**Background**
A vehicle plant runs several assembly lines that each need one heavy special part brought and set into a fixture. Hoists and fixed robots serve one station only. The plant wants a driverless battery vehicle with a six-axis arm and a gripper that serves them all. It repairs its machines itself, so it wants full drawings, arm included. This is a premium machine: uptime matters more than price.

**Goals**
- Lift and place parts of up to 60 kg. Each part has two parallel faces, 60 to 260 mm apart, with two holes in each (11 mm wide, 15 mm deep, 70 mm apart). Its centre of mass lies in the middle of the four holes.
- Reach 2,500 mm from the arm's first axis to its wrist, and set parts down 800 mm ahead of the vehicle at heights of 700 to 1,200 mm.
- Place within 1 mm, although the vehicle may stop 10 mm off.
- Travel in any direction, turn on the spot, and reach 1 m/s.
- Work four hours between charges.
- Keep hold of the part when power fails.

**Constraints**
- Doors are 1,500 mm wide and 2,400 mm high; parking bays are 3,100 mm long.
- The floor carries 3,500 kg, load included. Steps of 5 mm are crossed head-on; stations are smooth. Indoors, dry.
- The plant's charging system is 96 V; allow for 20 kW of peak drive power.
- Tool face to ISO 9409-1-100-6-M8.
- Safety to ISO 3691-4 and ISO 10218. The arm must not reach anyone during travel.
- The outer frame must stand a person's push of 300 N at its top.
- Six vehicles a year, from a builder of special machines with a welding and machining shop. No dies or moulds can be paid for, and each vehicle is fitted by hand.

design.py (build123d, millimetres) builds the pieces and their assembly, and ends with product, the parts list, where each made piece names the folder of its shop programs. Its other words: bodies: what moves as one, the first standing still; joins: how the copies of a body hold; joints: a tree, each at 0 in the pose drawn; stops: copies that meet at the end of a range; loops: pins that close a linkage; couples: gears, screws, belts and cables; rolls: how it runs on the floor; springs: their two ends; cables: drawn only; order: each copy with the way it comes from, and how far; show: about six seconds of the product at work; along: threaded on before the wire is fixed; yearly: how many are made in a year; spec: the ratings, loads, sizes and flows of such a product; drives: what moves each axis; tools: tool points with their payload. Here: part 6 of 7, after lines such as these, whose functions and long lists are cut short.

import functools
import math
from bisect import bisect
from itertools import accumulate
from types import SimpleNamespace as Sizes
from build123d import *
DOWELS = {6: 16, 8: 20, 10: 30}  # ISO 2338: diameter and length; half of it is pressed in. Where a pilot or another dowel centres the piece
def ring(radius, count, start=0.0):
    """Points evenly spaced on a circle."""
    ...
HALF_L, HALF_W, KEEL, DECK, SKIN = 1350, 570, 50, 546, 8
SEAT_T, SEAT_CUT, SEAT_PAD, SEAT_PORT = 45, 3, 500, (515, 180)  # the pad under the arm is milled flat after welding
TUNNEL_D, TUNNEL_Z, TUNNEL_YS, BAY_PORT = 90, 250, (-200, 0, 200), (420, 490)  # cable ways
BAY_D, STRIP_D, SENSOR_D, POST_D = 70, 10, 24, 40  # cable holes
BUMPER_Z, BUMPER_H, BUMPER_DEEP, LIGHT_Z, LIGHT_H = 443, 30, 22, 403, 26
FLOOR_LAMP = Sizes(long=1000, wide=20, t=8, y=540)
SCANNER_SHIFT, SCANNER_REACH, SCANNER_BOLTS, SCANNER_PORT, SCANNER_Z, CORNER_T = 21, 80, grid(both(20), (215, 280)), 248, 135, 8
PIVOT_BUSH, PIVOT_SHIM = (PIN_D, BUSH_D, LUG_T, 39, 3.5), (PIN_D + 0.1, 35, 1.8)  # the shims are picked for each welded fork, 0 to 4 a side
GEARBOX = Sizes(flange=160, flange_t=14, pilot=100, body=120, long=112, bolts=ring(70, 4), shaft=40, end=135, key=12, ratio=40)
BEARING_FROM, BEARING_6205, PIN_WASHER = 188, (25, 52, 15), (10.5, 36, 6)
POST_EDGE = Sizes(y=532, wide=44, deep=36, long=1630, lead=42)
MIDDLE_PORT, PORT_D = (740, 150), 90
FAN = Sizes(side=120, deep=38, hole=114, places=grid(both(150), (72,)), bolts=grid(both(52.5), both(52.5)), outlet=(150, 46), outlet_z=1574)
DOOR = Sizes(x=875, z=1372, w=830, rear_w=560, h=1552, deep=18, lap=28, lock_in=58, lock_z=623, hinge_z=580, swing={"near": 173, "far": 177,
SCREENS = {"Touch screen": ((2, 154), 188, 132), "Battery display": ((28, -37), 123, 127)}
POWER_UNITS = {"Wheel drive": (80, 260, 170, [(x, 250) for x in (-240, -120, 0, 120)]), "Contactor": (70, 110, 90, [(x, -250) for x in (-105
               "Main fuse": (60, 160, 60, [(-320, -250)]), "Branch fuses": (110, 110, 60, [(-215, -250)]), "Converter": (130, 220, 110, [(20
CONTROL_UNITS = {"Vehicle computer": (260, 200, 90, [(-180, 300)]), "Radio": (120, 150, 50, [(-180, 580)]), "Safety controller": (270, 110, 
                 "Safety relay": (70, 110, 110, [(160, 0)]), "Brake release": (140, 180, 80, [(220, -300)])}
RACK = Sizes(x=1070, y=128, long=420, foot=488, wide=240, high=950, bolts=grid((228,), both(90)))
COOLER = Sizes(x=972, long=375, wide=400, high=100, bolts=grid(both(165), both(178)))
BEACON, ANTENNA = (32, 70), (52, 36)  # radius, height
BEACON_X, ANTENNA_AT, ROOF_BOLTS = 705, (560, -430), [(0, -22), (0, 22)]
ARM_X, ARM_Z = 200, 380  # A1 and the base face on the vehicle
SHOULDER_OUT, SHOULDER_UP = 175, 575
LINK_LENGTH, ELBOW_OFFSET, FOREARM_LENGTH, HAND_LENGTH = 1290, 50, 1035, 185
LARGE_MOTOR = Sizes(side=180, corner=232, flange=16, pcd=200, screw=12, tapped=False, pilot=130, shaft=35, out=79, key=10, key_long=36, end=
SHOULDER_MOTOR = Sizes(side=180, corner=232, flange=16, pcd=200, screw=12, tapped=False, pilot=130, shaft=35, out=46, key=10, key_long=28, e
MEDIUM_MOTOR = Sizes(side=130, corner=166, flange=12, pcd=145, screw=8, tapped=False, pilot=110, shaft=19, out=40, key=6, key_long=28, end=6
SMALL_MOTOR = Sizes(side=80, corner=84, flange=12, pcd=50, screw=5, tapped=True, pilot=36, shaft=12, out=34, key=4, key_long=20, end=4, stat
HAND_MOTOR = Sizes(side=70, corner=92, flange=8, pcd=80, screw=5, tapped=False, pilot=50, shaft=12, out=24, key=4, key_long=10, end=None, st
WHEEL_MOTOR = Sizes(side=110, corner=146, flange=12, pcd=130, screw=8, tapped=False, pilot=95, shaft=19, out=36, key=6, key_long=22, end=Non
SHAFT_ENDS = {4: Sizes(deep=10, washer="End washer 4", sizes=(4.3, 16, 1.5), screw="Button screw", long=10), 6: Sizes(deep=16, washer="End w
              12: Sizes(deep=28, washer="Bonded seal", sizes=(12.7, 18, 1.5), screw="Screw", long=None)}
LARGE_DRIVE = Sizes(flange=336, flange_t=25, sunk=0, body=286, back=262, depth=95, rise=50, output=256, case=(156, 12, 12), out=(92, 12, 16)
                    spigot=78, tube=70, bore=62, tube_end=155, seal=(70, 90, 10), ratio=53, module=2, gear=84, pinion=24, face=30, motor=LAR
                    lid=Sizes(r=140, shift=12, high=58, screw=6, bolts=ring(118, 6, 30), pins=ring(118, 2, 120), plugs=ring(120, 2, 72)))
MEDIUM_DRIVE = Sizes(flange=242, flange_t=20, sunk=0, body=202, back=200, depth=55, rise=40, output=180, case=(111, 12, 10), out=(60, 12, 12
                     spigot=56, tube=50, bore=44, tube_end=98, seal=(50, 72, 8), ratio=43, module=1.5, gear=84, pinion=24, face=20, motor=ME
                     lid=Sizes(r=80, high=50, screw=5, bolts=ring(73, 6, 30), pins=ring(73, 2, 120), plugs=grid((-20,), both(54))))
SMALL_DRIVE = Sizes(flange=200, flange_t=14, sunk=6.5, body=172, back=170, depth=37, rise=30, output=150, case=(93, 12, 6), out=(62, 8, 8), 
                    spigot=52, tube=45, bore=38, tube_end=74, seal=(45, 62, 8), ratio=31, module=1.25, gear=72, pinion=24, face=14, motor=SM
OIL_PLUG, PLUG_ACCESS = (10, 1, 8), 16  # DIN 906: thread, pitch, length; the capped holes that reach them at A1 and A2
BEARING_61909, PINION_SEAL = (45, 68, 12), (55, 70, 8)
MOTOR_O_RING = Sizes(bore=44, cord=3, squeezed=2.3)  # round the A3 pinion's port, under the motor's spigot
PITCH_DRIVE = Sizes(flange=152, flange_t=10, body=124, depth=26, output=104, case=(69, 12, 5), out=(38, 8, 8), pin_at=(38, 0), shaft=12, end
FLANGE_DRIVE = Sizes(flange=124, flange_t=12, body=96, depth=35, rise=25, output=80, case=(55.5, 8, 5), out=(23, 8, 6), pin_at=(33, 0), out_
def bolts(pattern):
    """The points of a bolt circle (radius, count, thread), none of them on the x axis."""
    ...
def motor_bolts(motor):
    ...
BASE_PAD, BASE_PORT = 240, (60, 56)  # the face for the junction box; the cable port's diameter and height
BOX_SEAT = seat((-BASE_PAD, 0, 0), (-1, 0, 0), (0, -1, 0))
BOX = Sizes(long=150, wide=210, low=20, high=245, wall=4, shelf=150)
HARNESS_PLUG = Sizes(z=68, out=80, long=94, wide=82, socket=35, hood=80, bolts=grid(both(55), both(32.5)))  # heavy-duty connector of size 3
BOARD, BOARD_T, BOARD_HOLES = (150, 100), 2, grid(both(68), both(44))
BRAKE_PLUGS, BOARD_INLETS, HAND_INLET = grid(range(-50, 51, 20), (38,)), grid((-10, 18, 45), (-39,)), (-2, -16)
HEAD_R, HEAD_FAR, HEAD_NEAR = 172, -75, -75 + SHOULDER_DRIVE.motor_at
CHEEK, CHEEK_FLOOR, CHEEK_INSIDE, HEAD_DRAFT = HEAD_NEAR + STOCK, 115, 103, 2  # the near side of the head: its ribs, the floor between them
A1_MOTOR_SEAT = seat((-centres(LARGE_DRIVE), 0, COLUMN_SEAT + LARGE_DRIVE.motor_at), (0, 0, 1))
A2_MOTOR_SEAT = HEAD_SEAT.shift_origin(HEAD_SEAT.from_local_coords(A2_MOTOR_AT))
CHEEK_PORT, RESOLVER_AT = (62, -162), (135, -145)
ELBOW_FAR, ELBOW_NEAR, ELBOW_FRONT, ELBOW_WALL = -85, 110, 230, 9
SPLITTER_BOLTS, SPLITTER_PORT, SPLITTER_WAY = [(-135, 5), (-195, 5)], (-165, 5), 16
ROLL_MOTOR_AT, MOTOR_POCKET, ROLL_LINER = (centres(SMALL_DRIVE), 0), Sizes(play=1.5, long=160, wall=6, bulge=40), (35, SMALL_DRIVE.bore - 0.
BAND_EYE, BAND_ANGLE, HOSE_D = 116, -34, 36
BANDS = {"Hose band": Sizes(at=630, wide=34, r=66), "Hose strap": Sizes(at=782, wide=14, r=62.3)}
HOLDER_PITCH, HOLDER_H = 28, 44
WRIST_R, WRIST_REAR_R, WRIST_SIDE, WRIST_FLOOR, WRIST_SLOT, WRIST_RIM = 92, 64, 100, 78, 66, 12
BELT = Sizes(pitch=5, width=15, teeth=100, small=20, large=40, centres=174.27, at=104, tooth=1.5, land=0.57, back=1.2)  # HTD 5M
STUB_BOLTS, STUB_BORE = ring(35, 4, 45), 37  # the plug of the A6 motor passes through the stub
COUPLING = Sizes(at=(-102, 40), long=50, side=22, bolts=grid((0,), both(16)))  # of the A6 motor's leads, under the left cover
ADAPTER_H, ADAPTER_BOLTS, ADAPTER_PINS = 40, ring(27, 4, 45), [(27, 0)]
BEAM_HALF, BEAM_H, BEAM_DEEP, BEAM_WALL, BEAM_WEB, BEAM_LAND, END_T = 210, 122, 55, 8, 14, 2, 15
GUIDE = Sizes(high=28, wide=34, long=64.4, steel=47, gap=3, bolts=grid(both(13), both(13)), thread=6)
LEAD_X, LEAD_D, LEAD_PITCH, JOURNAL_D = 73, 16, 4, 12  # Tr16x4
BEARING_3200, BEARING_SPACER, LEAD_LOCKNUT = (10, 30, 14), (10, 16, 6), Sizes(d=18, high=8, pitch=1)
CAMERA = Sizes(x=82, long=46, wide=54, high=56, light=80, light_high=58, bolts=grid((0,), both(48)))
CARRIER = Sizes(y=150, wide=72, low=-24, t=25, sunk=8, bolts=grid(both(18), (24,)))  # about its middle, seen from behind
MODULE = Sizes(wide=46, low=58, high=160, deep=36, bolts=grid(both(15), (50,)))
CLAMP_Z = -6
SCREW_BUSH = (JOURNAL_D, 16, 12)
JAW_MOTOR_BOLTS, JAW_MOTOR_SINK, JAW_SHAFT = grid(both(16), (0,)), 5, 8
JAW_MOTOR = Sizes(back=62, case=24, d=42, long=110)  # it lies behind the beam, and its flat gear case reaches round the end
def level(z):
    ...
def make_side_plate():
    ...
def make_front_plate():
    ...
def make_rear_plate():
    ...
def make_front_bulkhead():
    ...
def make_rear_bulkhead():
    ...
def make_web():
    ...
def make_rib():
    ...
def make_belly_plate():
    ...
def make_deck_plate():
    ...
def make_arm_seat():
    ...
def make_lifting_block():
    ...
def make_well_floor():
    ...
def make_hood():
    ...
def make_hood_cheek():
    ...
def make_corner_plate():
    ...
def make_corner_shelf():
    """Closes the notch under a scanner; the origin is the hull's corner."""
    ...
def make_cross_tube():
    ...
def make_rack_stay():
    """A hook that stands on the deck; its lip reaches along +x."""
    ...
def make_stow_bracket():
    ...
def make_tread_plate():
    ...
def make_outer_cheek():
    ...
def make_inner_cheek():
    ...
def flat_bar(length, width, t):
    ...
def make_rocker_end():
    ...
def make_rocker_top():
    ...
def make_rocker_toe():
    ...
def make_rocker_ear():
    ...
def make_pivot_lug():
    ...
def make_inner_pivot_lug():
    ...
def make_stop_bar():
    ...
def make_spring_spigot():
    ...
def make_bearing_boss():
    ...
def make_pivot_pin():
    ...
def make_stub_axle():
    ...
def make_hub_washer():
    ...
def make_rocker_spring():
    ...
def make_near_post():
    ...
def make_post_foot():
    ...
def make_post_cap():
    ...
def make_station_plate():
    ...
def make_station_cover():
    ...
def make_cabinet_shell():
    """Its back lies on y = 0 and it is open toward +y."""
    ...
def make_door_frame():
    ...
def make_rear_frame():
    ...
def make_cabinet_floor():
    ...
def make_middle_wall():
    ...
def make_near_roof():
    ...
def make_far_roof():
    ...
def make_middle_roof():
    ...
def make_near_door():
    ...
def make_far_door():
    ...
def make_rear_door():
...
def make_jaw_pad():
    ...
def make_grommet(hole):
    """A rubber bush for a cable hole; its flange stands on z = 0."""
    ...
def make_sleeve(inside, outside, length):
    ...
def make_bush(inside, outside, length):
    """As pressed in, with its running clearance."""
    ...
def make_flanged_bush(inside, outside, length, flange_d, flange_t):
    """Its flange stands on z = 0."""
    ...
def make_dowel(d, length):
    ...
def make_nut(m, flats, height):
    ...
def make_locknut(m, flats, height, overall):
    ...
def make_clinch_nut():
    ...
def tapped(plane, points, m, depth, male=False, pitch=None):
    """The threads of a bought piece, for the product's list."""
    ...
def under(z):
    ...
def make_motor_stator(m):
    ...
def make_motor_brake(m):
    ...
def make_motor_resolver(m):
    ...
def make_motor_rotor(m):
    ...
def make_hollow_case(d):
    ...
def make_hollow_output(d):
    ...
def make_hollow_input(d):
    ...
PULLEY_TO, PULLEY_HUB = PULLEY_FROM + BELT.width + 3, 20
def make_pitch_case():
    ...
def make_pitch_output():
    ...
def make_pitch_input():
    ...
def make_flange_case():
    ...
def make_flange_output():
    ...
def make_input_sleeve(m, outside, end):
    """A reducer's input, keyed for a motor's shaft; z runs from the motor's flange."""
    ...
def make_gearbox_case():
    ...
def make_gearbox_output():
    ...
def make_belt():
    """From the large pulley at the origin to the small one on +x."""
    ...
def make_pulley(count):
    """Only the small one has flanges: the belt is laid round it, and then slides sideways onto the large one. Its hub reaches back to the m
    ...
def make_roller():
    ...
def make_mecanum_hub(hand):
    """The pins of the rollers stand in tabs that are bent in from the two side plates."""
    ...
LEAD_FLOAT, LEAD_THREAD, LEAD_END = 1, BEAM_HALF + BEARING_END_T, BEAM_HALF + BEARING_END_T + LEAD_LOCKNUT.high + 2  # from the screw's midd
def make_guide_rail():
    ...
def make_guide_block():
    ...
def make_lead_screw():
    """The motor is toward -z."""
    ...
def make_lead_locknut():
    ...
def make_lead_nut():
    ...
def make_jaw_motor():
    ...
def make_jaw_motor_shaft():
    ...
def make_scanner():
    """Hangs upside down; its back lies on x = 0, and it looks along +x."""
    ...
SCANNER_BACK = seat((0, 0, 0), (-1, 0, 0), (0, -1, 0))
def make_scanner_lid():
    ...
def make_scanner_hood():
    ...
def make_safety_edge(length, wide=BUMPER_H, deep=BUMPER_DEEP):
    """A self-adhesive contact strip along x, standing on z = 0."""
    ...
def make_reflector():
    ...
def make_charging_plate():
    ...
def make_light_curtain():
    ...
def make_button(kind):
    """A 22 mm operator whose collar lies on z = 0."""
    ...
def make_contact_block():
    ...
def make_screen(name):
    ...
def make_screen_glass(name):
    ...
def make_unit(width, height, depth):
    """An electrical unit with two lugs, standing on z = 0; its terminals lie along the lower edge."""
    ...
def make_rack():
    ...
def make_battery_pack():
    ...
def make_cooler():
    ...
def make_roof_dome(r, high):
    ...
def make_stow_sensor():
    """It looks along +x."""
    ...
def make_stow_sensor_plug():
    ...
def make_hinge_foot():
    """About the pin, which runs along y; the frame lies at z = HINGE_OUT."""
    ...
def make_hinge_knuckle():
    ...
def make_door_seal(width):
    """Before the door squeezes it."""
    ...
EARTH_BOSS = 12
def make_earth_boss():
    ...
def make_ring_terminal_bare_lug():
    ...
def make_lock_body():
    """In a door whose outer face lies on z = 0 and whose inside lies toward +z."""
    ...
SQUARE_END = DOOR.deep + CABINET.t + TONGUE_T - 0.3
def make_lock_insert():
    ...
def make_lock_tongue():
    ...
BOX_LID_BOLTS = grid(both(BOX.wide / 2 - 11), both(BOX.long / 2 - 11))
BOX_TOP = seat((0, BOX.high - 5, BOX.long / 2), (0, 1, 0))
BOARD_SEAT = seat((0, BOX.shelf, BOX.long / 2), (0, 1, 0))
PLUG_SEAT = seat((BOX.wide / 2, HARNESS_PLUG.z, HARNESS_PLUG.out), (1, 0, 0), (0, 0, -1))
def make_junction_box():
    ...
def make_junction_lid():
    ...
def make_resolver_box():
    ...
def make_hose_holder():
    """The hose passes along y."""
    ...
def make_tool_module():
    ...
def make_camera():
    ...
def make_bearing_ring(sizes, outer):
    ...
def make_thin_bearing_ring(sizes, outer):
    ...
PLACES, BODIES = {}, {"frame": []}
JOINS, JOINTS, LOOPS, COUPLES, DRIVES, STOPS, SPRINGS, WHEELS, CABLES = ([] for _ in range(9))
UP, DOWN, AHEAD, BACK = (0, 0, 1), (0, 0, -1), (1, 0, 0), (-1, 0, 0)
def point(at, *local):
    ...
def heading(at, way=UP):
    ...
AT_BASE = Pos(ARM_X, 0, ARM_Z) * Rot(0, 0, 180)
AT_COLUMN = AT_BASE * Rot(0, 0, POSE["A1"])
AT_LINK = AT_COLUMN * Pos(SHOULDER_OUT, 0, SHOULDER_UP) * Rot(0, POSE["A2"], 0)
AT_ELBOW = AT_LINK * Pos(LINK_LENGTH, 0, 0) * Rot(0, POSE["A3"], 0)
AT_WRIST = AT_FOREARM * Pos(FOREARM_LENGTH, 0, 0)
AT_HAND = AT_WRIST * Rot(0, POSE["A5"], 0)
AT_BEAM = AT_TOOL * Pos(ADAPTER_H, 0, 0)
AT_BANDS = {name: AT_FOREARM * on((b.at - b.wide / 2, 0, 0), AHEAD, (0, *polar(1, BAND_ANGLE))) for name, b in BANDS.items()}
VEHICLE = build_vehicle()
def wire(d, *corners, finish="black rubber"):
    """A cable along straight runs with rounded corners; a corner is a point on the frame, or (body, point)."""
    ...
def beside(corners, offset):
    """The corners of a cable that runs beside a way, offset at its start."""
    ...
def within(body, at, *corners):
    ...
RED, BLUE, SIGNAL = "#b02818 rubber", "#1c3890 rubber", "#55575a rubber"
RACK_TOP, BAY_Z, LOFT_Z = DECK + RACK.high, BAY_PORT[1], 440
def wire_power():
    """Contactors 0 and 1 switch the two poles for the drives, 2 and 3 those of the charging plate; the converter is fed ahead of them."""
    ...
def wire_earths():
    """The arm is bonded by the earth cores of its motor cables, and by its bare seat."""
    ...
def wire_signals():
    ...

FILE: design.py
def wire_arm():
    """The vehicle's cables end in the harness plug. The arm's own harness runs from its socket to the motors' plugs, as a loose, greased bundle of torsion cable for 360 degrees a metre.
    It is tied only at the base's port, in the column's neck, in the middle of the link, in the elbow and in the wrist. That leaves it 0.9 m for A1, with a loop inside the base,
    1.1 m for A2, 1 m for A3 and 0.6 m for A4; the A6 motor's own leads have 0.5 m for A5, in a turn round the stub: 300 degrees a metre at most."""
    port_z, box = BASE_PORT[1], AT_BASE * BOX_SEAT.location * BOARD_SEAT.location
    plug_x, bend_z, head_y = -BASE_PAD - BOX.long / 2, 378, CHEEK_INSIDE - 7
    feed = [*((x, -MIDDLE_PORT[1], RACK_TOP + z) for x, z in ((RACK.x - 70, 0), (RACK.x - 70, 110), (MIDDLE_PORT[0], 110))), (MIDDLE_PORT[0], -MIDDLE_PORT[1], TUNNEL_Z), (MIDDLE_PORT[0], 0, TUNNEL_Z),
            (SEAT_PORT[0], 0, TUNNEL_Z), (*SEAT_PORT, TUNNEL_Z), (*SEAT_PORT, ARM_Z + HARNESS_PLUG.z - HARNESS_PLUG.wide / 2)]
    loop = [point(AT_BASE, *c) for c in ((0, 0, bend_z), *((x, y, port_z) for x, y in ((0, 0), (0, 140), (-100, 140), (-140, 0), (plug_x, 0))), (plug_x, -BOX.wide / 2, port_z + 8))]
    column = lambda *corners: within("column", AT_COLUMN, *corners)
    elbow = lambda *corners: within("elbow", AT_ELBOW, *corners)
    wrist = lambda *corners: within("forearm", AT_WRIST, *corners)

    def plug_lead(x, y):
        edge = math.copysign(64, y)
        return [point(box, x, edge, -30), point(box, x, edge, 40), point(box, x, y, 40), point(box, x, y, BOARD_T)]

    def lead(d, lane, *corners, brake=None, finish="black rubber"):
        """From the controller, or from a plug of the brake board; lane: its place in the A1 tube."""
        run = beside(loop, (-lane[0], -lane[1], 0))[::-1]
        if brake is None:
            wire(d, *beside(feed, (*lane, 0)), finish=finish)
        else:
            run[:2] = [*reversed(plug_lead(*BRAKE_PLUGS[brake])), (ARM_X + BASE_PAD + 30, *run[1][1:])]
        wire(d, *run[:-1], ("column", run[-1]), *corners, finish=finish)

    def to_elbow(neck, x, z):
        """neck: where it passes under the A2 gear case; x, z: its place in the A2 and A3 tubes."""
        return [*column((neck - 15, 48, bend_z + 2), (neck, head_y, 452)), ("column", point(AT_LINK, x, head_y, z)), ("link", point(AT_LINK, x, x - 196, z)), ("link", point(AT_ELBOW, x, -196 - x, z))]

    def out_of_head(neck, x, z):
        """neck: where it rises to the cheek's port; x, z: its place in that port."""
        at = SHOULDER_OUT - CHEEK_PORT[0] + x, SHOULDER_UP + CHEEK_PORT[1] + z
        return column((neck, 22, bend_z + 12 + z), (at[0], 62, at[1]))

    def to_wrist(y, z):
        """y, z: its place in the A4 tube."""
        return [*elbow((146, y - 6, ELBOW_OFFSET + z - 10), (178, y, ELBOW_OFFSET + z)), *wrist((-330, y, z))]

    # A1 and A2 have a power cable each, and their resolvers go through the resolver box
    ends = lambda m, face: (face + m.stator - 22, face + m.stator + m.brake / 2, face + m.stator + m.brake + m.cap / 2)
    (socket1, brake1, cap1), (socket2, brake2, cap2) = ends(LARGE_MOTOR, A1_MOTOR_SEAT.origin.Z), ends(SHOULDER_MOTOR, HEAD_NEAR)
    motor_x, _, motor_z = A2_MOTOR_SEAT.origin
    low, cap_r = motor_z - SHOULDER_MOTOR.side / 2, 0.36 * SHOULDER_MOTOR.side
    lead(14, (-4, 19), *out_of_head(78, -4, -9), *column((109, 246, 402), (-100, 246, 402), (-280, 34, 430), (-280, 34, socket1), (-228, 34, socket1)))
    lead(14, (0, -20), *out_of_head(84, 7, 6), *column((120, socket2, 419), (120, socket2, low - 30)))
    lead(4, (-17, 12), *out_of_head(90, 9, -9), *column((122, 256, 404), (-104, 256, 390), (-250, 100, 420), (-250, 0, 450), (-250, 0, brake1), (-198, 0, brake1)), brake=0)
    lead(4, (-16, -13), *out_of_head(72, -5, 13), *column((108, 250, 426), (motor_x, brake2, 480), (motor_x, brake2, low)), brake=1)
    lead(6, (14, 15), *out_of_head(66, -12, 4), *column((101, 190, 417), (101, 190, 460), (83, 190, 460)), finish=SIGNAL)
    wire(6, *column((42, 225, 475), (42, 290, 475), (motor_x, cap2, 520), (motor_x, cap2, motor_z - cap_r)), finish=SIGNAL)
    wire(6, *column((-67, 180, 460), (-108, 180, 460), (-108, 120, cap1), (-108, cap_r, cap1)), finish=SIGNAL)

    # A3 to A6 have a hybrid cable each: power, earth and resolver
    lead(11, (-17, 0), *to_elbow(150, 2, 15), *elbow((2, 30, 15), (20, 126, 8), (20, 126, 78), (-47, 126, 78)))
    lead(4, (-9, -9), *to_elbow(141, -8, 12), *elbow((-8, 30, 12), (10, 165, 0), (-16, 165, 0)), brake=2)
    lead(10, (18, 0), *to_elbow(162, 13, 7), *elbow((13, 137, 7), (56, 137, ELBOW_OFFSET), (56, ROLL_MOTOR_AT[0] + 40, ELBOW_OFFSET)))
    lead(3, (20, 9), *to_elbow(202, 4, 3), *elbow((4, 66, 3), (117, ROLL_MOTOR_AT[0], -15), (117, ROLL_MOTOR_AT[0], 10)), brake=3)
    lead(6, (14, -12), *to_elbow(196, -3, 3), *elbow((-3, 74, 3), (90, 66, -8), (-SPLITTER_PORT[0], 55, -5), (-SPLITTER_PORT[0], 90, SPLITTER_PORT[1]), (-SPLITTER_PORT[0], 150, SPLITTER_PORT[1]),
                                                     (-SPLITTER_PORT[0], 150, SPLITTER_Y + 45)), finish=SIGNAL)
    rear, front, y, z = COUPLING.at[0] - COUPLING.long / 2, COUPLING.at[0] + COUPLING.long / 2, WRIST_FLOOR + COUPLING.side / 2 + 1, -COUPLING.at[1]
    past_motor = lambda s: wrist((-250, 0, 6 * s), (-204, 10, 44 * s), (-180, 44, 48 * s), (-168, 66, 36 * s))
    lead(10, (4, 6), *to_elbow(174, 14, -5), *elbow((14, 66, -5), (92, 36, -8), (118, -12, 10)), *to_wrist(0, 5.5),
         *past_motor(1), *wrist((-156, 90, 30), (-72, 90, 60), (-72, 90, -12), (40 - BELT.centres, 92, 0)))
    lead(3, (-6, 0), *to_elbow(206, -3, -5), *elbow((-3, 56, -5), (100, 36, -14), (124, -6, 4)), *to_wrist(-2, 13),
         *wrist((-240, -10, 13), (-212, -6, 41), (-174, 14, 54), (-174, 31, 54), (-174, 31, 40)), brake=4)
    lead(10, (3, -6), *to_elbow(186, 5, -14), *elbow((5, 58, -14), (90, 32, -20), (122, -14, -2)), *to_wrist(0, -5.5), *past_motor(-1), *wrist((-156, y, -30), (rear, y, z)))
    lead(3, (-7, 7), *to_elbow(210, -6, -13), *elbow((-6, 60, -13), (96, 36, -28), (128, -14, -12)), *to_wrist(-2, -13),
         *wrist((-240, -10, -13), (-212, -6, -41), (-190, 40, -50), (-186, 62, -36), (-180, y + 7, -36), (rear, y + 7, z - 4)), brake=5)
    for side in (-1, 1):  # power with brake, and resolver
        r, high = 62 + 3.5 * side, 102 + 3.5 * side
        wire(6, *wrist((front, y, z - 3.5 * side), (-45, y, -r), *((u, high, v) for u, v in ring(r + 6, 8, -67.5)[:5]), (-r, high, 30), (-r, high, -3.5 * side), (0, high, -3.5 * side)), *within("hand", AT_HAND, (0, 33, -3.5 * side)))
    for k, (plug, lane) in enumerate(zip(BOARD_INLETS, ((-17, 12), (-16, -13), (-9, -9)))):  # the two brake channels and the switched 24 V for the brake board
        wire(4, *beside(feed, (*lane, 0)))
        wire(4, *(point(AT_BASE, plug_x - 10 * k, y, 96) for y in (-BOX.wide / 2, -75)), *plug_lead(*plug))
    wire(6, *(point(AT_BASE, plug_x + 14, y, 96) for y in (-BOX.wide / 2, -75)), *plug_lead(*HAND_INLET), finish=SIGNAL)  # from the brake release


def hang_hose():
    """The dress pack: from the splitter box through the eyes of band and strap to the gripper, in one hanging loop.
    It carries 24 V, the switched 24 V for the jaw motor, and the fieldbus; its slack, not the axes, limits how far A4 and A6 are turned at once."""
    hose_y, holder = ELBOW_NEAR + BEAM_WALL + HOLDER_H / 2, AT_BEAM * Pos(-CARRIER.t - HOLDER_H / 2, CARRIER.y, CLAMP_Z)
    eyes = [at * Pos(BAND_EYE, 0, BANDS[name].wide / 2) for name, at in AT_BANDS.items()]
    under_arm = lambda body, x, y, z, way: [body, point(AT_ELBOW, x, y, z), heading(AT_ELBOW, tuple(Vector(*way).normalized()))]
    CABLES.append({"d": HOSE_D, "finish": "black rubber", "through": [
        under_arm("elbow", -SPLITTER_X, hose_y, SPLITTER_Y - 45, DOWN), under_arm("elbow", -SPLITTER_X, hose_y, HOLDER_Y - 18, DOWN), under_arm("elbow", 310, 150, -268, (1, 0, 0.2)),
        under_arm("elbow", 490, 135, -150, (0.6, -0.2, 0.9)), *(["forearm", point(eye), heading(eye)] for eye in eyes),
        under_arm("forearm", 880, 140, -44, (1, 0.35, -0.4)), under_arm("forearm", 1070, 165, -106, (1, 0, -0.12)), ["flange", point(holder, 0, 0, -18), heading(holder)], ["flange", point(holder, 0, 0, MODULE.low - CLAMP_Z), heading(holder)]]})
    beam = lambda *corners: within("flange", AT_BEAM, *corners)
    outlet, motor_x, motor_y = (-CARRIER.t - MODULE.deep / 2, CARRIER.y - MODULE.wide / 2), LEAD_X - ADAPTER_H - JAW_MOTOR.back, JAW_MOTOR.long - BEAM_HALF - END_T
    wire(5, *beam((*outlet, 82), (outlet[0], 105, 82), (-10, 80, 52), (-10, -70, 52), (motor_x, -88, 0), (motor_x, motor_y, 0)), finish=SIGNAL)
    camera_z = -BEAM_H / 2 - CAMERA.high / 2
    wire(5, *beam((*outlet, 68), (outlet[0], 103, 68), (-10, 80, 20), (-10, 70, camera_z), (-10, 0, camera_z), (CAMERA.x - ADAPTER_H - CAMERA.long / 2, 0, camera_z)), finish=SIGNAL)


for lay in (wire_power, wire_earths, wire_signals, wire_arm, hang_hose):
    lay()


# ================================================================ what each piece is
YELLOW, ORANGE, BLACK, GREY = "#d8aa08 paint", "#dd5420 paint", "#1b1b1d paint", "#8e9195 paint"
PLATE_STEEL, MILD_STEEL, SHEET_STEEL = "structural steel S355", "mild steel S235", "steel DC01"
ALLOY, ALLOY_SHEET, GEAR_STEEL = "aluminium 6061-T6", "aluminium 5052-H32", "case-hardening steel 16MnCr5"
PIECES = {}


def made(material, finish, *names):
    PIECES.update({name: {"folder": name.lower().replace(" ", "_"), "material": material, "finish": finish} for name in names})


def bought(name, sold_as, finish, grams, threads=(), material="steel"):
    PIECES[name] = {"bought": sold_as, "finish": finish, "material": material, "grams": grams, **({"threads": list(threads)} if threads else {})}


def bought_motor(name, m, sold_as, *grams):
    threads = (tapped(Plane.XY, motor_bolts(m), m.screw, m.flange + 2) * m.tapped, (), (), tapped(level(m.out), [(0, 0)], m.end, SHAFT_ENDS[m.end].deep) if m.end else ())
    for part, finish, mass, listed in zip(("stator", "brake", "resolver", "rotor"), (BLACK, BLACK, BLACK, "steel"), grams, threads):
        bought(f"{name} {part}", f"{sold_as}, with 24 V spring brake and resolver", finish, mass, listed)


def bought_reducer(name, sold_as, grams, threads=((), (), ()), finish="blackened steel"):
    for part, mass, listed in zip(("case", "output", "input"), grams, threads):
        bought(f"{name} {part}", sold_as, finish if part == "case" else "steel", mass, listed)


made(PLATE_STEEL, YELLOW, "Belly plate", "Web", "Front bulkhead", "Rear bulkhead", "Rib", "Arm seat", "Deck plate", "Front plate", "Rear plate", "Side plate", "Cross tube", "Spring spigot",
     "Stop bar", "Damper block", "Lifting block", "Rack stay", "Pivot lug", "Inner pivot lug", "Corner plate", "Corner shelf", "Inner cheek", "Outer cheek", "Rocker end", "Rocker top", "Rocker toe", "Rocker ear", "Bearing boss")
made(MILD_STEEL, YELLOW, "Well floor", "Hood", "Hood cheek", "Stow bracket", "Near post", "Far post", "Post foot", "Post cap", "Cabinet floor", "Control plate", "Power plate")
made(SHEET_STEEL, YELLOW, "Station cover", "Middle wall", "Cabinet shell", "Door frame", "Rear frame", "Near roof", "Far roof", "Middle roof", "Near door", "Far door", "Rear door")
made("steel C45", "zinc steel", "Pivot pin", "Lower damper pin", "Upper damper pin", "Stub axle", "Wrist stub", "Gauge cartridge")
made("steel C45", "blackened steel", "Hub washer", "Tool flange")
made(MILD_STEEL, "zinc steel", "Bearing cover")
made("spring steel", BLACK, "Rocker spring")
made(ALLOY_SHEET, "aluminium", "Tread plate", "Motor mount", "Splitter plate")
made(ALLOY_SHEET, BLACK, "Station plate")
made(ALLOY_SHEET, GREY, "Operator plate")
made(ALLOY_SHEET, ORANGE, "Lower hub cover", "Upper hub cover")
made("PC", "clear", "Clear panel")
made("ductile iron", BLACK, "Base")
made("ductile iron", ORANGE, "Column", "Link")
made("aluminium A356", ORANGE, "Elbow housing", "Forearm", "Wrist housing", "Hand")
made(ALLOY, ORANGE, "Roll housing")
made(ALLOY, "black anodised aluminium", "Jaw", "Module carrier")
made(ALLOY, "aluminium", "Gripper adapter", "Gripper beam", "Beam end", "Bearing end", "Roll flange", "Large gear case", "Elbow gear case", "Pinion cap")
made(GEAR_STEEL, "steel", "Large gear", "Elbow gear", "Roll gear", "Large pinion", "Shoulder pinion", "Elbow pinion", "Roll pinion")
made("PA12", ORANGE, "Elbow cover", "Wrist cover")
made("PA12", "black plastic", *BANDS)
made("rubber NBR", "black rubber", "Jaw pad")
made("FR4", "green plastic", "Brake board")

PIECES.update({name: {"bought": f"{'ISO7380' if name.startswith('Button') else 'ISO4762'} {name.split()[-1]}"} for name in PLACES if name.startswith(("Screw M", "Button screw M"))})
PIECES.update({"Locknut M5": {"bought": "ISO7040 M5"}, "Wrist washer": {"bought": "ISO7089 M8"}, "Clinch nut": {"bought": "CLINCH M5"}, "Foot dowel": {"bought": "ISO2338 12x40"},
               **{f"Dowel {d}": {"bought": f"ISO2338 {d}x{DOWELS[d]}"} for d in (6, 10)}, **{f"Wheel bearing {name} ring": {"bought": "BEARING 6205"} for name in ("outer", "inner")}})
for d, mass in ((6, 3), (8, 7)):
    bought(f"Diamond pin {d}", f"diamond locating pin {d} x {DOWELS[d]}, hardened and ground, shank r6, head g6", "steel", mass)
for name, mass in (("outer", 50), ("inner", 85)):
    bought(f"Thin bearing {name} ring", "deep groove ball bearing 61909-2RZ, 45 x 68 x 12", "steel", mass)
SHAFT_SEALS = {"Large tube seal": LARGE_DRIVE.seal, "Elbow tube seal": MEDIUM_DRIVE.seal, "Roll tube seal": SMALL_DRIVE.seal, "Pinion seal": PINION_SEAL}
for (name, sizes), mass in zip(SHAFT_SEALS.items(), (45, 32, 22, 24)):
    bought(name, "rotary shaft seal DIN 3760 A {} x {} x {}, FKM".format(*sizes), "black rubber", mass, material="rubber FKM")
PIECES["Motor O-ring"] = {"bought": f"ORING {MOTOR_O_RING.bore}x{MOTOR_O_RING.cord}"}
for thread, sold_as, mass in ((4, "shaft end washer", 2.2), (6, "washer ISO 7094", 5.4), (12, "bonded seal M12,", 1.1)):
    bought(SHAFT_ENDS[thread].washer, "{} {} x {} x {}".format(sold_as, *SHAFT_ENDS[thread].sizes), "zinc steel", mass)
bought("Oil plug", "taper screw plug DIN 906 M10x1", "zinc steel", 4, tapped(Plane.XY, [(0, 0)], OIL_PLUG[0], OIL_PLUG[2], True, OIL_PLUG[1]))
bought("Access cap", f"rubber blanking plug for a {PLUG_ACCESS} mm hole", "black rubber", 1, material="rubber EPDM")
bought("Arm buffer", "stop buffer 30 x 20 with stud M8", "black rubber", 15, material="rubber")
bought("Buffer stud", PIECES["Arm buffer"]["bought"], "zinc steel", 19, tapped(Plane.XY, [(0, 0)], 8, 20, True))
bought("Damper", "lockable hydraulic damper 32 x 34, 5 kN, eyes of 20, with 24 V 8 W valve, shut without current", BLACK, 1100)
bought("Damper rod", PIECES["Damper"]["bought"], "steel", 250)
bought("Stop ring", "buffer ring 36 x 50 x 14, 90 Shore A", "black rubber", 16, material="polyurethane")
bought("Pivot bush", "flanged sintered bronze bush {} x {} x {}, flange {} x {}".format(*PIVOT_BUSH), "bronze", 50, material="sintered bronze")
bought("Pivot shim", "hardened shim rings DIN 988 25 x 35, as a pack", "steel", 7)
bought("Cable liner", "polyamide sleeve 34 x 37 x 32", "white plastic", 6, material="PA6")
bought("Roll liner", "polyamide tube 35 x 38, cut to length, ends rounded", "white plastic", 27, material="PA6")
bought("Panel screw", "flanged button screw ISO 7380-2 M5x12", "zinc steel", 3, tapped(Plane.XY, [(0, 0)], 5, 12, True))
bought("Earth boss", "weld-on earthing boss M6, 20 x 12", "steel", 27, tapped(level(EARTH_BOSS), [(0, 0)], 6, EARTH_BOSS - 1.5))
bought("Earth lug", "bare ring terminal 16 mm2, M6", "tin", 4.9, material="copper, tinned")
for hole in (STRIP_D, SENSOR_D, POST_D, BAY_D, PORT_D):
    bought(f"Grommet {hole}", f"flanged rubber grommet for a {hole} mm hole", "black rubber", round(0.09 * hole, 1), material="rubber EPDM")
for name, mass in (("Side", 50), ("Rear", 45)):
    bought(f"{name} door seal", "self-adhesive EPDM foam strip 12 x 6, cut to length", "black rubber", mass, material="foam")
bought("Pin washer", "hardened shaft end washer 10.5 x 36 x 6", "zinc steel", 44)
bought("Screw bush", "sintered bronze bush {} x {} x {}".format(*SCREW_BUSH), "bronze", 7, material="sintered bronze")
bought("Guide rail", "profile rail 15 x 13, hardened and ground, cut to length", "steel", 545)
bought("Guide block", "caged-ball block for profile rail 15, 14 kN dynamic, 24 kN and 175 N m static", "steel", 220, tapped(level(GUIDE.high), GUIDE.bolts, 4, GUIDE.thread))
for name, mass in (("outer", 24), ("inner", 27)):
    bought(f"Screw bearing {name} ring", "double-row angular contact ball bearing 3200-2RS, 10 x 30 x 14", "steel", mass)
bought("Bearing spacer", "hardened spacer sleeve {} x {} x {}".format(*BEARING_SPACER), "steel", 6)
bought("Lead locknut", "self-locking slotted shaft nut M10x1", "blackened steel", 10, tapped(level(LEAD_LOCKNUT.high), [(0, 0)], BEARING_3200[0], LEAD_LOCKNUT.high, pitch=LEAD_LOCKNUT.pitch))

bought_motor("Large motor", LARGE_MOTOR, "servo motor 400 V 8.2 kW, 26 N m at 3000 rpm, 70 N m peak, 5500 rpm at most, shaft 35 x 79 for 2000 N at its end", 17400, 4000, 800, 8500)
bought_motor("Shoulder motor", SHOULDER_MOTOR, "short servo motor 400 V 8.2 kW, 26 N m at 3000 rpm, 70 N m peak, 5500 rpm at most, shaft 35 x 46 for 3000 N at its end", 15000, 3000, 500, 7000)
bought_motor("Elbow motor", MEDIUM_MOTOR, "servo motor 400 V 3.5 kW, 11 N m at 3000 rpm, 30 N m peak, 5500 rpm at most, oil-tight shaft", 6200, 1600, 300, 2700)
bought_motor("Wrist motor", SMALL_MOTOR, "servo motor 400 V 1.1 kW, 3.4 N m at 3000 rpm, 10 N m peak, 6000 rpm at most, oil-tight shaft", 2000, 550, 120, 800)
bought_motor("Hand motor", HAND_MOTOR, "servo motor 400 V 0.75 kW, 1.8 N m at 4000 rpm, 5 N m peak, 6000 rpm at most, 0.6 m leads with M17 plug", 1200, 350, 90, 480)
bought_motor("Wheel motor", WHEEL_MOTOR, "servo motor 96 V 1.5 kW 4.8 N m", 4600, 1300, 250, 2000)
for size, d, masses, torques in (("Large", LARGE_DRIVE, (23000, 36000, 2200), (4000, 10000, 9000)), ("Elbow", MEDIUM_DRIVE, (8400, 12400, 1200), (1500, 3700, 3000)),
                                 ("Roll", SMALL_DRIVE, (4600, 5800, 800), (500, 1250, 3300))):
    bought_reducer(f"{size} reducer", "hollow cycloidal reducer {} mm {}:1, {} N m rated, {} N m peak, sealed, with main bearings for {} N m".format(d.flange, d.ratio, *torques), masses,
                   (tapped(under(-d.depth), d.lid.bolts, d.lid.screw, 13) if d.lid else (), tapped(level(d.rise), bolts(d.out), d.out[2], d.out_deep), tapped(under(-d.end), bolts(d.hub), d.hub[2], 2.5 * d.hub[2])))
bought_reducer("Pitch reducer", "cycloidal reducer 152 mm 50:1, sealed, with main bearing", (1200, 2100, 220), ((), (), tapped(level(PULLEY_TO - 1), [(0, 0)], PITCH_DRIVE.end, SHAFT_ENDS[PITCH_DRIVE.end].deep)))
bought_reducer("Flange reducer", "cycloidal reducer 124 mm 70:1, sealed, with main bearing", (1600, 1600, 60),
               (tapped(under(-FLANGE_DRIVE.depth), motor_bolts(HAND_MOTOR), 5, 12), tapped(level(FLANGE_DRIVE.rise), bolts(FLANGE_DRIVE.out), 6, FLANGE_DRIVE.out_deep + 2), ()))
bought_reducer("Wheel gearbox", "planetary gearbox 120 mm 40:1", (6500, 4200, 220), (tapped(under(-GEARBOX.long), motor_bolts(WHEEL_MOTOR), 8, 17), tapped(level(GEARBOX.end), [(0, 0)], 12, 34), ()), BLACK)
bought("Wrist belt", "timing belt HTD 500-5M-15", "black rubber", 30, material="rubber")
for name, count, flanges, mass in (("Small pulley", BELT.small, "hub and two", 97), ("Large pulley", BELT.large, "no", 375)):
    bought(name, f"timing pulley HTD {count}-5M-15, {flanges} flanges, bore 12 H7 with keyway", "steel", mass)
for name in ("Left", "Right"):
    bought(f"{name} wheel hub", f"Mecanum wheel 290 mm 1000 kg, {name.lower()} hand", "#d9dade paint", 12200)
    bought(f"{name} wheel roller", f"Mecanum wheel 290 mm 1000 kg, {name.lower()} hand", "#4a4a50 plastic", 710, material="polyurethane")
LEAD_SCREW = "lead screw Tr16x4, left and right hand, with two nuts, ends turned to order"
bought("Lead screw", LEAD_SCREW, "steel", 560, tapped(level(LEAD_END), [(0, 0)], BEARING_3200[0], LEAD_END - LEAD_THREAD, True, LEAD_LOCKNUT.pitch))
for name in ("Left", "Right"):
    bought(f"{name} lead nut", LEAD_SCREW, "bronze", 105)
bought("Jaw motor", "gear motor with flat offset gear case 24 V 60 W 6 N m 90 rpm with encoder", BLACK, 1050, tapped(Plane.XY, JAW_MOTOR_BOLTS, 4, 8))
bought("Jaw motor shaft", PIECES["Jaw motor"]["bought"], "steel", 15)

SCANNER = "safety laser scanner 270 deg, 24 V 7 W"
bought("Scanner", SCANNER, BLACK, 800, tapped(SCANNER_BACK, SCANNER_BOLTS, 5, 14), "aluminium")
bought("Scanner lid", SCANNER, "#e2b810 paint", 250, material="aluminium")
bought("Scanner hood", SCANNER, "#0c0c10 plastic", 150, material="PC")
for name, mass in (("Side", 1300), ("End", 550), ("Post", 1500)):
    bought(f"{name} safety edge", "self-adhesive safety contact edge 8k2, cut to length", "black rubber", mass, material="rubber EPDM")
for name, mass in (("Side light strip", 330), ("End light strip", 140)):
    bought(name, "self-adhesive LED strip 24 V 5 W/m, potted", "#a9c4e8 plastic", mass, material="silicone")
bought("Floor lamp", "self-adhesive LED bar, blue, 24 V 10 W", "#3a46f0 plastic", 190, material="PC")
bought("Reflector", "self-adhesive reflector 34 x 34", "white plastic", 5, material="acrylic")
bought("Charging plate", "charging contact plate 96 V 63 A", "#55566e plastic", 1400, material="PA6")
bought("Stow sensor", "safety photoelectric sensor 24 V, range 300 mm, with plug", "#e2b810 plastic", 140, material="PBT")
bought("Stow sensor plug", PIECES["Stow sensor"]["bought"], "black plastic", 20, material="PBT")
bought("Light curtain", "safety light curtain 1500 mm, 24 V, sender or receiver of a pair", "#4a3f12 paint", 1100, material="aluminium")
bought("Battery pack", "sealed lead-gel traction battery 48 V 210 Ah, with lifting eyes, fuse and thermistor", BLACK, 290000)
bought("Inverter", "inverter 96 V to 3 x 400 V 12 kVA, 20 kVA peak, with output fuses, insulation monitor and fan", GREY, 85000)
bought("Arm controller", "six-axis servo controller 3 x 400 V 12 kVA, with safe stop 1, safe position, two monitored brake outputs, short-circuit braking when off, and fan", GREY, 70000)
for name, sold_as, mass in (("Wheel drive", "servo drive 96 V 18 A, 40 A peak, with brake output and safe torque off", 2600), ("Contactor", "contactor 96 V DC 250 A, coil 24 V, with precharge", 1100),
                            ("Main fuse", "fuse switch 150 V DC 175 A", 900), ("Branch fuses", "fuse block 150 V DC: 80 A, 63 A and twice 16 A", 600),
                            ("Converter", "isolating DC converter 96 V to 24 V 40 A", 2600), ("Brake resistor", "brake resistor 8 ohm 500 W with chopper", 2300),
                            ("Vehicle computer", "fanless vehicle computer 24 V 45 W", 3800), ("Radio", "wireless client 24 V 6 W", 600), ("Safety controller", "two-channel safety controller 24 V 12 W", 1300),
                            ("Safety relay", "two-channel safety relay 24 V 10 A, with forcibly guided contacts", 450), ("Terminal rail", "terminal rail with 24 V fuses", 1000),
                            ("Brake release", "brake release unit 24 V 2 A: axis selector, hold-to-run button, key input, and 2 Ah standby battery with charger", 2600), ("Splitter box", "splitter box for 24 V and fieldbus", 700)):
    bought(name, sold_as, GREY if name != "Splitter box" else "#3a3a3c paint", mass, material="aluminium")
bought("Cooler", "roof fan unit 24 V 60 W with filter", "#d6d6cc paint", 5500, tapped(under(0), COOLER.bolts, 5, 12))
bought("Beacon", "LED beacon, red, 24 V 3 W", "#d01830 plastic", 180, tapped(under(0), ROOF_BOLTS, 5, 12), "PC")
bought("Antenna", "puck antenna 2.4 and 5 GHz", "#38383a plastic", 200, tapped(under(0), ROOF_BOLTS, 5, 12), "ASA")
bought("Junction box", "die-cast junction box with lid", BLACK, 2600, tapped(BOX_TOP, BOX_LID_BOLTS, 5, 14) + tapped(BOARD_SEAT, BOARD_HOLES, 3, 10) + tapped(PLUG_SEAT, HARNESS_PLUG.bolts, 5, BOX.wall), "aluminium")
bought("Junction lid", "die-cast junction box with lid", BLACK, 420, material="aluminium")
for name, mass in (("Harness socket", 520), ("Harness plug", 680)):
    bought(name, "modular heavy-duty connector 32 B, keyed, with locking levers", "#2a2c2e paint", mass, material="aluminium")
bought("Lead coupling", "hybrid coupling M17, keyed, with foot", "nickel", 70, material="zinc")
bought("Cabinet fan", "axial fan 120 x 38, 24 V 7 W, 190 m3/h, with guards", "black plastic", 330, tapped(under(0), FAN.bolts, 4, 12), "PBT")
bought("Stop collar", "yellow backing disc 60 mm for a 22 mm operator", "#f0d010 plastic", 3, material="PVC")
bought("Resolver box", "resolver converter and data store 24 V", "#2a2c2e paint", 900, material="aluminium")
bought("Hose holder", "conduit holder 36 mm", "black plastic", 90, material="PA6")
bought("Tool module", "fieldbus module 24 V with motor output on a supply of its own", "#c9cac6 plastic", 320, material="PA6")
bought("Camera", "smart camera with ring light 24 V 8 W", BLACK, 600, material="aluminium")
for name, (_, w, h) in SCREENS.items():
    bought(name, f"{name.lower()} {w} x {h}, 24 V 6 W", "black plastic", 600, tapped(under(0), screen_bolts(name), 4, 8.5), "PC-ABS")
    bought(f"{name} glass", PIECES[name]["bought"], "#b8c8dc plastic", 30, material="glass")
for name, colour in (("White button", "#cfe0f4"), ("Red button", "#e04030"), ("Amber button", "#d87018"), ("Green button", "#1f8a60"), ("Selector", "#1b1b1d"), ("Key switch", "#1b1b1d"), ("Stop button", "#d01820")):
    bought(name, f"22 mm operator, {'emergency ' * (name == 'Stop button')}{name.lower()}", f"{colour} plastic", 35, tapped(Plane.XY, [(0, 0)], 22, 16, True, 1), "PA6")
bought("Contact block", "22 mm collar with two contacts 24 V", "black plastic", 40, tapped(Plane.XY, [(0, 0)], 22, 17, False, 1), "PA6")
for name, mass in (("Hinge foot", 70), ("Hinge knuckle", 22)):
    bought(name, "cabinet hinge, screwed foot and weld-on knuckle", "#a88408 paint", mass)
bought("Lock body", "quarter-turn lock with stops", "#2c2c2e paint", 40, tapped(level(DOOR.deep + 1.8), [(0, 0)], 20, DOOR.deep + 1.8, True, 1.5), "zinc")
bought("Lock insert", "quarter-turn lock with stops", "#2c2c2e paint", 18, tapped(level(SQUARE_END), [(0, 0)], 6, 12), "zinc")
bought("Lock nut", "thin nut M20x1.5", "zinc steel", 12, tapped(level(5), [(0, 0)], 20, 5, False, 1.5))
bought("Lock tongue", "ramped tongue for a quarter-turn lock", "zinc steel", 28)


def copies(name, piece):
    return [at * piece for at in PLACES[name]]


if __name__ == "__main__":
    assembly = Compound(children=[
        *copies("Belly plate", make_belly_plate()),  # Belly plate
        *copies("Web", make_web()),  # Web
        *copies("Front bulkhead", make_front_bulkhead()),  # Front bulkhead
        *copies("Rear bulkhead", make_rear_bulkhead()),  # Rear bulkhead
        *copies("Rib", make_rib()),  # Rib
        *copies("Arm seat", make_arm_seat()),  # Arm seat
        *copies("Well floor", make_well_floor()),  # Well floor
        *copies("Lifting block", make_lifting_block()),  # Lifting block
        *copies("Deck plate", make_deck_plate()),  # Deck plate
        *copies("Front plate", make_front_plate()),  # Front plate
        *copies("Rear plate", make_rear_plate()),  # Rear plate
        *copies("Side plate", make_side_plate()),  # Side plate
        *copies("Cross tube", make_cross_tube()),  # Cross tube
        *copies("Spring spigot", make_spring_spigot()),  # Spring spigot
        *copies("Stop bar", make_stop_bar()),  # Stop bar
        *copies("Pivot lug", make_pivot_lug()),  # Pivot lug
        *copies("Inner pivot lug", make_inner_pivot_lug()),  # Inner pivot lug
        *copies("Corner plate", make_corner_plate()),  # Corner plate
        *copies("Corner shelf", make_corner_shelf()),  # Corner shelf
        *copies("Hood", make_hood()),  # Hood
        *copies("Hood cheek", make_hood_cheek()),  # Hood cheek
        *copies("Rack stay", make_rack_stay()),  # Rack stay
        *copies("Stow bracket", make_stow_bracket()),  # Stow bracket
        *copies("Earth boss", make_earth_boss()),  # Earth boss
        *copies("Grommet 24", make_grommet(SENSOR_D)),  # Grommet 24
        *copies("Grommet 90", make_grommet(PORT_D)),  # Grommet 90
        *copies("Grommet 40", make_grommet(POST_D)),  # Grommet 40
        *copies("Grommet 70", make_grommet(BAY_D)),  # Grommet 70
        *copies("Grommet 10", make_grommet(STRIP_D)),  # Grommet 10
        *copies("Inner cheek", make_inner_cheek()),  # Inner cheek
        *copies("Rocker end", make_rocker_end()),  # Rocker end
        *copies("Rocker top", make_rocker_top()),  # Rocker top
        *copies("Rocker toe", make_rocker_toe()),  # Rocker toe
        *copies("Outer cheek", make_outer_cheek()),  # Outer cheek
        *copies("Bearing boss", make_bearing_boss()),  # Bearing boss
        *copies("Rocker ear", make_rocker_ear()),  # Rocker ear
        *copies("Pivot bush", make_flanged_bush(*PIVOT_BUSH)),  # Pivot bush
        *copies("Right wheel hub", make_mecanum_hub(1)),  # Right wheel hub
        *copies("Right wheel roller", make_roller()),  # Right wheel roller
        *copies("Wheel gearbox case", make_gearbox_case()),  # Wheel gearbox case
        *copies("Wheel gearbox output", make_gearbox_output()),  # Wheel gearbox output
        *copies("Wheel gearbox input", make_input_sleeve(WHEEL_MOTOR, 30, 62)),  # Wheel gearbox input
        *copies("Wheel motor stator", make_motor_stator(WHEEL_MOTOR)),  # Wheel motor stator
        *copies("Wheel motor brake", make_motor_brake(WHEEL_MOTOR)),  # Wheel motor brake
        *copies("Wheel motor resolver", make_motor_resolver(WHEEL_MOTOR)),  # Wheel motor resolver
        *copies("Wheel motor rotor", make_motor_rotor(WHEEL_MOTOR)),  # Wheel motor rotor
        *copies("Stub axle", make_stub_axle()),  # Stub axle
        *copies("Wheel bearing outer ring", make_bearing_ring(BEARING_6205, outer=True)),  # Wheel bearing outer ring
        *copies("Wheel bearing inner ring", make_bearing_ring(BEARING_6205, outer=False)),  # Wheel bearing inner ring
        *copies("Hub washer", make_hub_washer()),  # Hub washer
        *copies("Rocker spring", make_rocker_spring()),  # Rocker spring
        *copies("Pivot pin", make_pivot_pin()),  # Pivot pin
        *copies("Pin washer", make_sleeve(*PIN_WASHER)),  # Pin washer
        *copies("Left wheel hub", make_mecanum_hub(-1)),  # Left wheel hub
        *copies("Left wheel roller", make_roller()),  # Left wheel roller
        *copies("Battery pack", make_battery_pack()),  # Battery pack
        *copies("Tread plate", make_tread_plate()),  # Tread plate
        *copies("Floor lamp", flat_bar(FLOOR_LAMP.long, FLOOR_LAMP.wide, FLOOR_LAMP.t)),  # Floor lamp

        *copies("Scanner", make_scanner()),  # Scanner
        *copies("Scanner lid", make_scanner_lid()),  # Scanner lid
        *copies("Scanner hood", make_scanner_hood()),  # Scanner hood
        *copies("End safety edge", make_safety_edge(2 * HALF_W)),  # End safety edge
        *copies("End light strip", flat_bar(2 * HALF_W, LIGHT_H, 4)),  # End light strip
        *copies("Side safety edge", make_safety_edge(2 * (HALF_L + BUMPER_DEEP))),  # Side safety edge
        *copies("Side light strip", flat_bar(2 * HALF_L, LIGHT_H, 4)),  # Side light strip
        *copies("Reflector", make_reflector()),  # Reflector
        *copies("Charging plate", make_charging_plate()),  # Charging plate
        *copies("Stow sensor", make_stow_sensor()),  # Stow sensor
        *copies("Stow sensor plug", make_stow_sensor_plug()),  # Stow sensor plug
        *copies("Foot dowel", make_dowel(12, 40)),  # Foot dowel
        *copies("Column", make_column()),  # Column
        *copies("Large reducer case", make_hollow_case(LARGE_DRIVE)),  # Large reducer case
        *copies("Large reducer output", make_hollow_output(LARGE_DRIVE)),  # Large reducer output
        *copies("Large reducer input", make_hollow_input(LARGE_DRIVE)),  # Large reducer input
        *copies("Large gear", make_large_gear()),  # Large gear
        *copies("Base", make_base()),  # Base
        *copies("Large motor stator", make_motor_stator(LARGE_MOTOR)),  # Large motor stator
        *copies("Large motor brake", make_motor_brake(LARGE_MOTOR)),  # Large motor brake
        *copies("Large motor resolver", make_motor_resolver(LARGE_MOTOR)),  # Large motor resolver
        *copies("Large motor rotor", make_motor_rotor(LARGE_MOTOR)),  # Large motor rotor
        *copies("Large pinion", make_large_pinion()),  # Large pinion
        *copies("Shoulder motor stator", make_motor_stator(SHOULDER_MOTOR)),  # Shoulder motor stator
        *copies("Shoulder motor brake", make_motor_brake(SHOULDER_MOTOR)),  # Shoulder motor brake
        *copies("Shoulder motor resolver", make_motor_resolver(SHOULDER_MOTOR)),  # Shoulder motor resolver
        *copies("Shoulder motor rotor", make_motor_rotor(SHOULDER_MOTOR)),  # Shoulder motor rotor
        *copies("Shoulder pinion", make_shoulder_pinion()),  # Shoulder pinion
        *copies("Resolver box", make_resolver_box()),  # Resolver box
        *copies("Junction box", make_junction_box()),  # Junction box
        *copies("Brake board", make_brake_board()),  # Brake board
        *copies("Junction lid", make_junction_lid()),  # Junction lid
        *copies("Link", make_link()),  # Link
        *copies("Lower hub cover", make_lower_hub_cover()),  # Lower hub cover
        *copies("Elbow housing", make_elbow_housing()),  # Elbow housing
        *copies("Elbow reducer case", make_hollow_case(MEDIUM_DRIVE)),  # Elbow reducer case
        *copies("Elbow reducer output", make_hollow_output(MEDIUM_DRIVE)),  # Elbow reducer output
        *copies("Elbow reducer input", make_hollow_input(MEDIUM_DRIVE)),  # Elbow reducer input
        *copies("Elbow gear", make_elbow_gear()),  # Elbow gear
        *copies("Elbow motor stator", make_motor_stator(MEDIUM_MOTOR)),  # Elbow motor stator
        *copies("Elbow motor brake", make_motor_brake(MEDIUM_MOTOR)),  # Elbow motor brake
        *copies("Elbow motor resolver", make_motor_resolver(MEDIUM_MOTOR)),  # Elbow motor resolver
        *copies("Elbow motor rotor", make_motor_rotor(MEDIUM_MOTOR)),  # Elbow motor rotor
        *copies("Elbow pinion", make_elbow_pinion()),  # Elbow pinion
        *copies("Roll housing", make_roll_housing()),  # Roll housing
        *copies("Wrist motor stator", make_motor_stator(SMALL_MOTOR)),  # Wrist motor stator
        *copies("Wrist motor brake", make_motor_brake(SMALL_MOTOR)),  # Wrist motor brake
        *copies("Wrist motor resolver", make_motor_resolver(SMALL_MOTOR)),  # Wrist motor resolver
        *copies("Wrist motor rotor", make_motor_rotor(SMALL_MOTOR)),  # Wrist motor rotor
        *copies("Roll pinion", make_roll_pinion()),  # Roll pinion
        *copies("Roll reducer case", make_hollow_case(SMALL_DRIVE)),  # Roll reducer case
        *copies("Roll reducer output", make_hollow_output(SMALL_DRIVE)),  # Roll reducer output
        *copies("Roll reducer input", make_hollow_input(SMALL_DRIVE)),  # Roll reducer input
        *copies("Roll gear", make_roll_gear()),  # Roll gear
        *copies("Roll flange", make_roll_flange()),  # Roll flange
        *copies("Roll liner", make_sleeve(*ROLL_LINER)),  # Roll liner
        *copies("Elbow cover", make_elbow_cover()),  # Elbow cover
        *copies("Splitter plate", make_splitter_plate()),  # Splitter plate
        *copies("Splitter box", make_unit(*SPLITTER_UNITS["Splitter box"][:3])),  # Splitter box
        *copies("Hose holder", make_hose_holder()),  # Hose holder
        *copies("Upper hub cover", make_upper_hub_cover()),  # Upper hub cover
        *copies("Forearm", make_forearm()),  # Forearm
        *copies("Hose band", make_hose_band()),  # Hose band
        *copies("Locknut M5", make_locknut(5, 8, 4.7, 6.2)),  # Locknut M5
        *copies("Wrist housing", make_wrist_housing()),  # Wrist housing
        *copies("Hand", make_hand()),  # Hand
        *copies("Flange reducer case", make_flange_case()),  # Flange reducer case
        *copies("Flange reducer output", make_flange_output()),  # Flange reducer output
        *copies("Flange reducer input", make_input_sleeve(HAND_MOTOR, 22, 32)),  # Flange reducer input
        *copies("Hand motor stator", make_motor_stator(HAND_MOTOR)),  # Hand motor stator
        *copies("Hand motor brake", make_motor_brake(HAND_MOTOR)),  # Hand motor brake
        *copies("Hand motor resolver", make_motor_resolver(HAND_MOTOR)),  # Hand motor resolver
        *copies("Hand motor rotor", make_motor_rotor(HAND_MOTOR)),  # Hand motor rotor
        *copies("Tool flange", make_tool_flange()),  # Tool flange
        *copies("Wrist stub", make_wrist_stub()),  # Wrist stub
        *copies("Cable liner", make_sleeve(STUB_BORE - 3, STUB_BORE - 0.1, STUB[-1][1] - STUB[0][1])),  # Cable liner
        *copies("Pitch reducer case", make_pitch_case()),  # Pitch reducer case
        *copies("Pitch reducer output", make_pitch_output()),  # Pitch reducer output
        *copies("Pitch reducer input", make_pitch_input()),  # Pitch reducer input
        *copies("Motor mount", make_motor_mount()),  # Motor mount
        *copies("Small pulley", make_pulley(BELT.small)),  # Small pulley
        *copies("Large pulley", make_pulley(BELT.large)),  # Large pulley
        *copies("Wrist belt", make_belt()),  # Wrist belt
        *copies("Wrist cover", make_wrist_cover()),  # Wrist cover
        *copies("Gripper adapter", make_gripper_adapter()),  # Gripper adapter
        *copies("Gripper beam", make_gripper_beam()),  # Gripper beam
        *copies("Module carrier", make_module_carrier()),  # Module carrier
        *copies("Tool module", make_tool_module()),  # Tool module
        *copies("Camera", make_camera()),  # Camera
        *copies("Jaw", make_jaw()),  # Jaw
        *copies("Left lead nut", make_lead_nut()),  # Left lead nut
        *copies("Guide block", make_guide_block()),  # Guide block
        *copies("Jaw pad", make_jaw_pad()),  # Jaw pad
        *copies("Beam end", make_beam_end()),  # Beam end
        *copies("Screw bush", make_bush(*SCREW_BUSH)),  # Screw bush
        *copies("Jaw motor", make_jaw_motor()),  # Jaw motor
        *copies("Jaw motor shaft", make_jaw_motor_shaft()),  # Jaw motor shaft
        *copies("Right lead nut", make_lead_nut()),  # Right lead nut
        *copies("Lead screw", make_lead_screw()),  # Lead screw
        *copies("Guide rail", make_guide_rail()),  # Guide rail
        *copies("Bearing spacer", make_sleeve(*BEARING_SPACER)),  # Bearing spacer
        *copies("Bearing end", make_bearing_end()),  # Bearing end
        *copies("Screw bearing outer ring", make_thin_bearing_ring(BEARING_3200, outer=True)),  # Screw bearing outer ring
        *copies("Screw bearing inner ring", make_thin_bearing_ring(BEARING_3200, outer=False)),  # Screw bearing inner ring
        *copies("Bearing cover", make_bearing_cover()),  # Bearing cover
        *copies("Lead locknut", make_lead_locknut()),  # Lead locknut
        *copies("Middle wall", make_middle_wall()),  # Middle wall
        *copies("Cabinet shell", make_cabinet_shell()),  # Cabinet shell
        *copies("Cabinet floor", make_cabinet_floor()),  # Cabinet floor
        *copies("Control plate", make_control_plate()),  # Control plate
        *copies("Door frame", make_door_frame()),  # Door frame
        *copies("Clinch nut", make_clinch_nut()),  # Clinch nut
        *copies("Power plate", make_power_plate()),  # Power plate
        *copies("Rear frame", make_rear_frame()),  # Rear frame
        *copies("Near roof", make_near_roof()),  # Near roof
        *copies("Far roof", make_far_roof()),  # Far roof
        *copies("Middle roof", make_middle_roof()),  # Middle roof
        *copies("Vehicle computer", make_unit(*CONTROL_UNITS["Vehicle computer"][:3])),  # Vehicle computer
        *copies("Radio", make_unit(*CONTROL_UNITS["Radio"][:3])),  # Radio
        *copies("Safety controller", make_unit(*CONTROL_UNITS["Safety controller"][:3])),  # Safety controller
        *copies("Terminal rail", make_unit(*CONTROL_UNITS["Terminal rail"][:3])),  # Terminal rail
        *copies("Wheel drive", make_unit(*POWER_UNITS["Wheel drive"][:3])),  # Wheel drive
        *copies("Contactor", make_unit(*POWER_UNITS["Contactor"][:3])),  # Contactor
        *copies("Main fuse", make_unit(*POWER_UNITS["Main fuse"][:3])),  # Main fuse
        *copies("Branch fuses", make_unit(*POWER_UNITS["Branch fuses"][:3])),  # Branch fuses
        *copies("Converter", make_unit(*POWER_UNITS["Converter"][:3])),  # Converter
        *copies("Brake resistor", make_unit(*POWER_UNITS["Brake resistor"][:3])),  # Brake resistor
        *copies("Earth lug", make_ring_terminal_bare_lug()),  # Earth lug
        *copies("Cooler", make_cooler()),  # Cooler
        *copies("Beacon", make_roof_dome(*BEACON)),  # Beacon
        *copies("Antenna", make_roof_dome(*ANTENNA)),  # Antenna
        *copies("Arm controller", make_rack()),  # Arm controller
        *copies("Inverter", make_rack()),  # Inverter
        *copies("Near door", make_near_door()),  # Near door
        *copies("Hinge knuckle", make_hinge_knuckle()),  # Hinge knuckle
        *copies("Hinge foot", make_hinge_foot()),  # Hinge foot
        *copies("Lock body", make_lock_body()),  # Lock body
        *copies("Lock insert", make_lock_insert()),  # Lock insert
        *copies("Lock nut", make_nut(20, 27, 5)),  # Lock nut
        *copies("Lock tongue", make_lock_tongue()),  # Lock tongue
        *copies("Operator plate", make_operator_plate()),  # Operator plate
        *copies("Touch screen", make_screen("Touch screen")),  # Touch screen
        *copies("Touch screen glass", make_screen_glass("Touch screen")),  # Touch screen glass
        *copies("Battery display", make_screen("Battery display")),  # Battery display
        *copies("Battery display glass", make_screen_glass("Battery display")),  # Battery display glass
        *copies("White button", make_button("push")),  # White button
        *copies("Contact block", make_contact_block()),  # Contact block
        *copies("Red button", make_button("push")),  # Red button
        *copies("Amber button", make_button("push")),  # Amber button
        *copies("Green button", make_button("push")),  # Green button
        *copies("Selector", make_button("selector")),  # Selector
        *copies("Key switch", make_button("key")),  # Key switch
        *copies("Stop button", make_button("stop")),  # Stop button
        *copies("Side door seal", make_door_seal(DOOR.w)),  # Side door seal
        *copies("Far door", make_far_door()),  # Far door
        *copies("Rear door", make_rear_door()),  # Rear door
        *copies("Rear door seal", make_door_seal(DOOR.rear_w)),  # Rear door seal
        *copies("Near post", make_near_post()),  # Near post
        *copies("Post foot", make_post_foot()),  # Post foot
        *copies("Post cap", make_post_cap()),  # Post cap
        *copies("Station cover", make_station_cover()),  # Station cover
        *copies("Light curtain", make_light_curtain()),  # Light curtain
        *copies("Station plate", make_station_plate()),  # Station plate
        *copies("Post safety edge", make_safety_edge(POST_EDGE.long, POST_EDGE.wide, POST_EDGE.deep)),  # Post safety edge
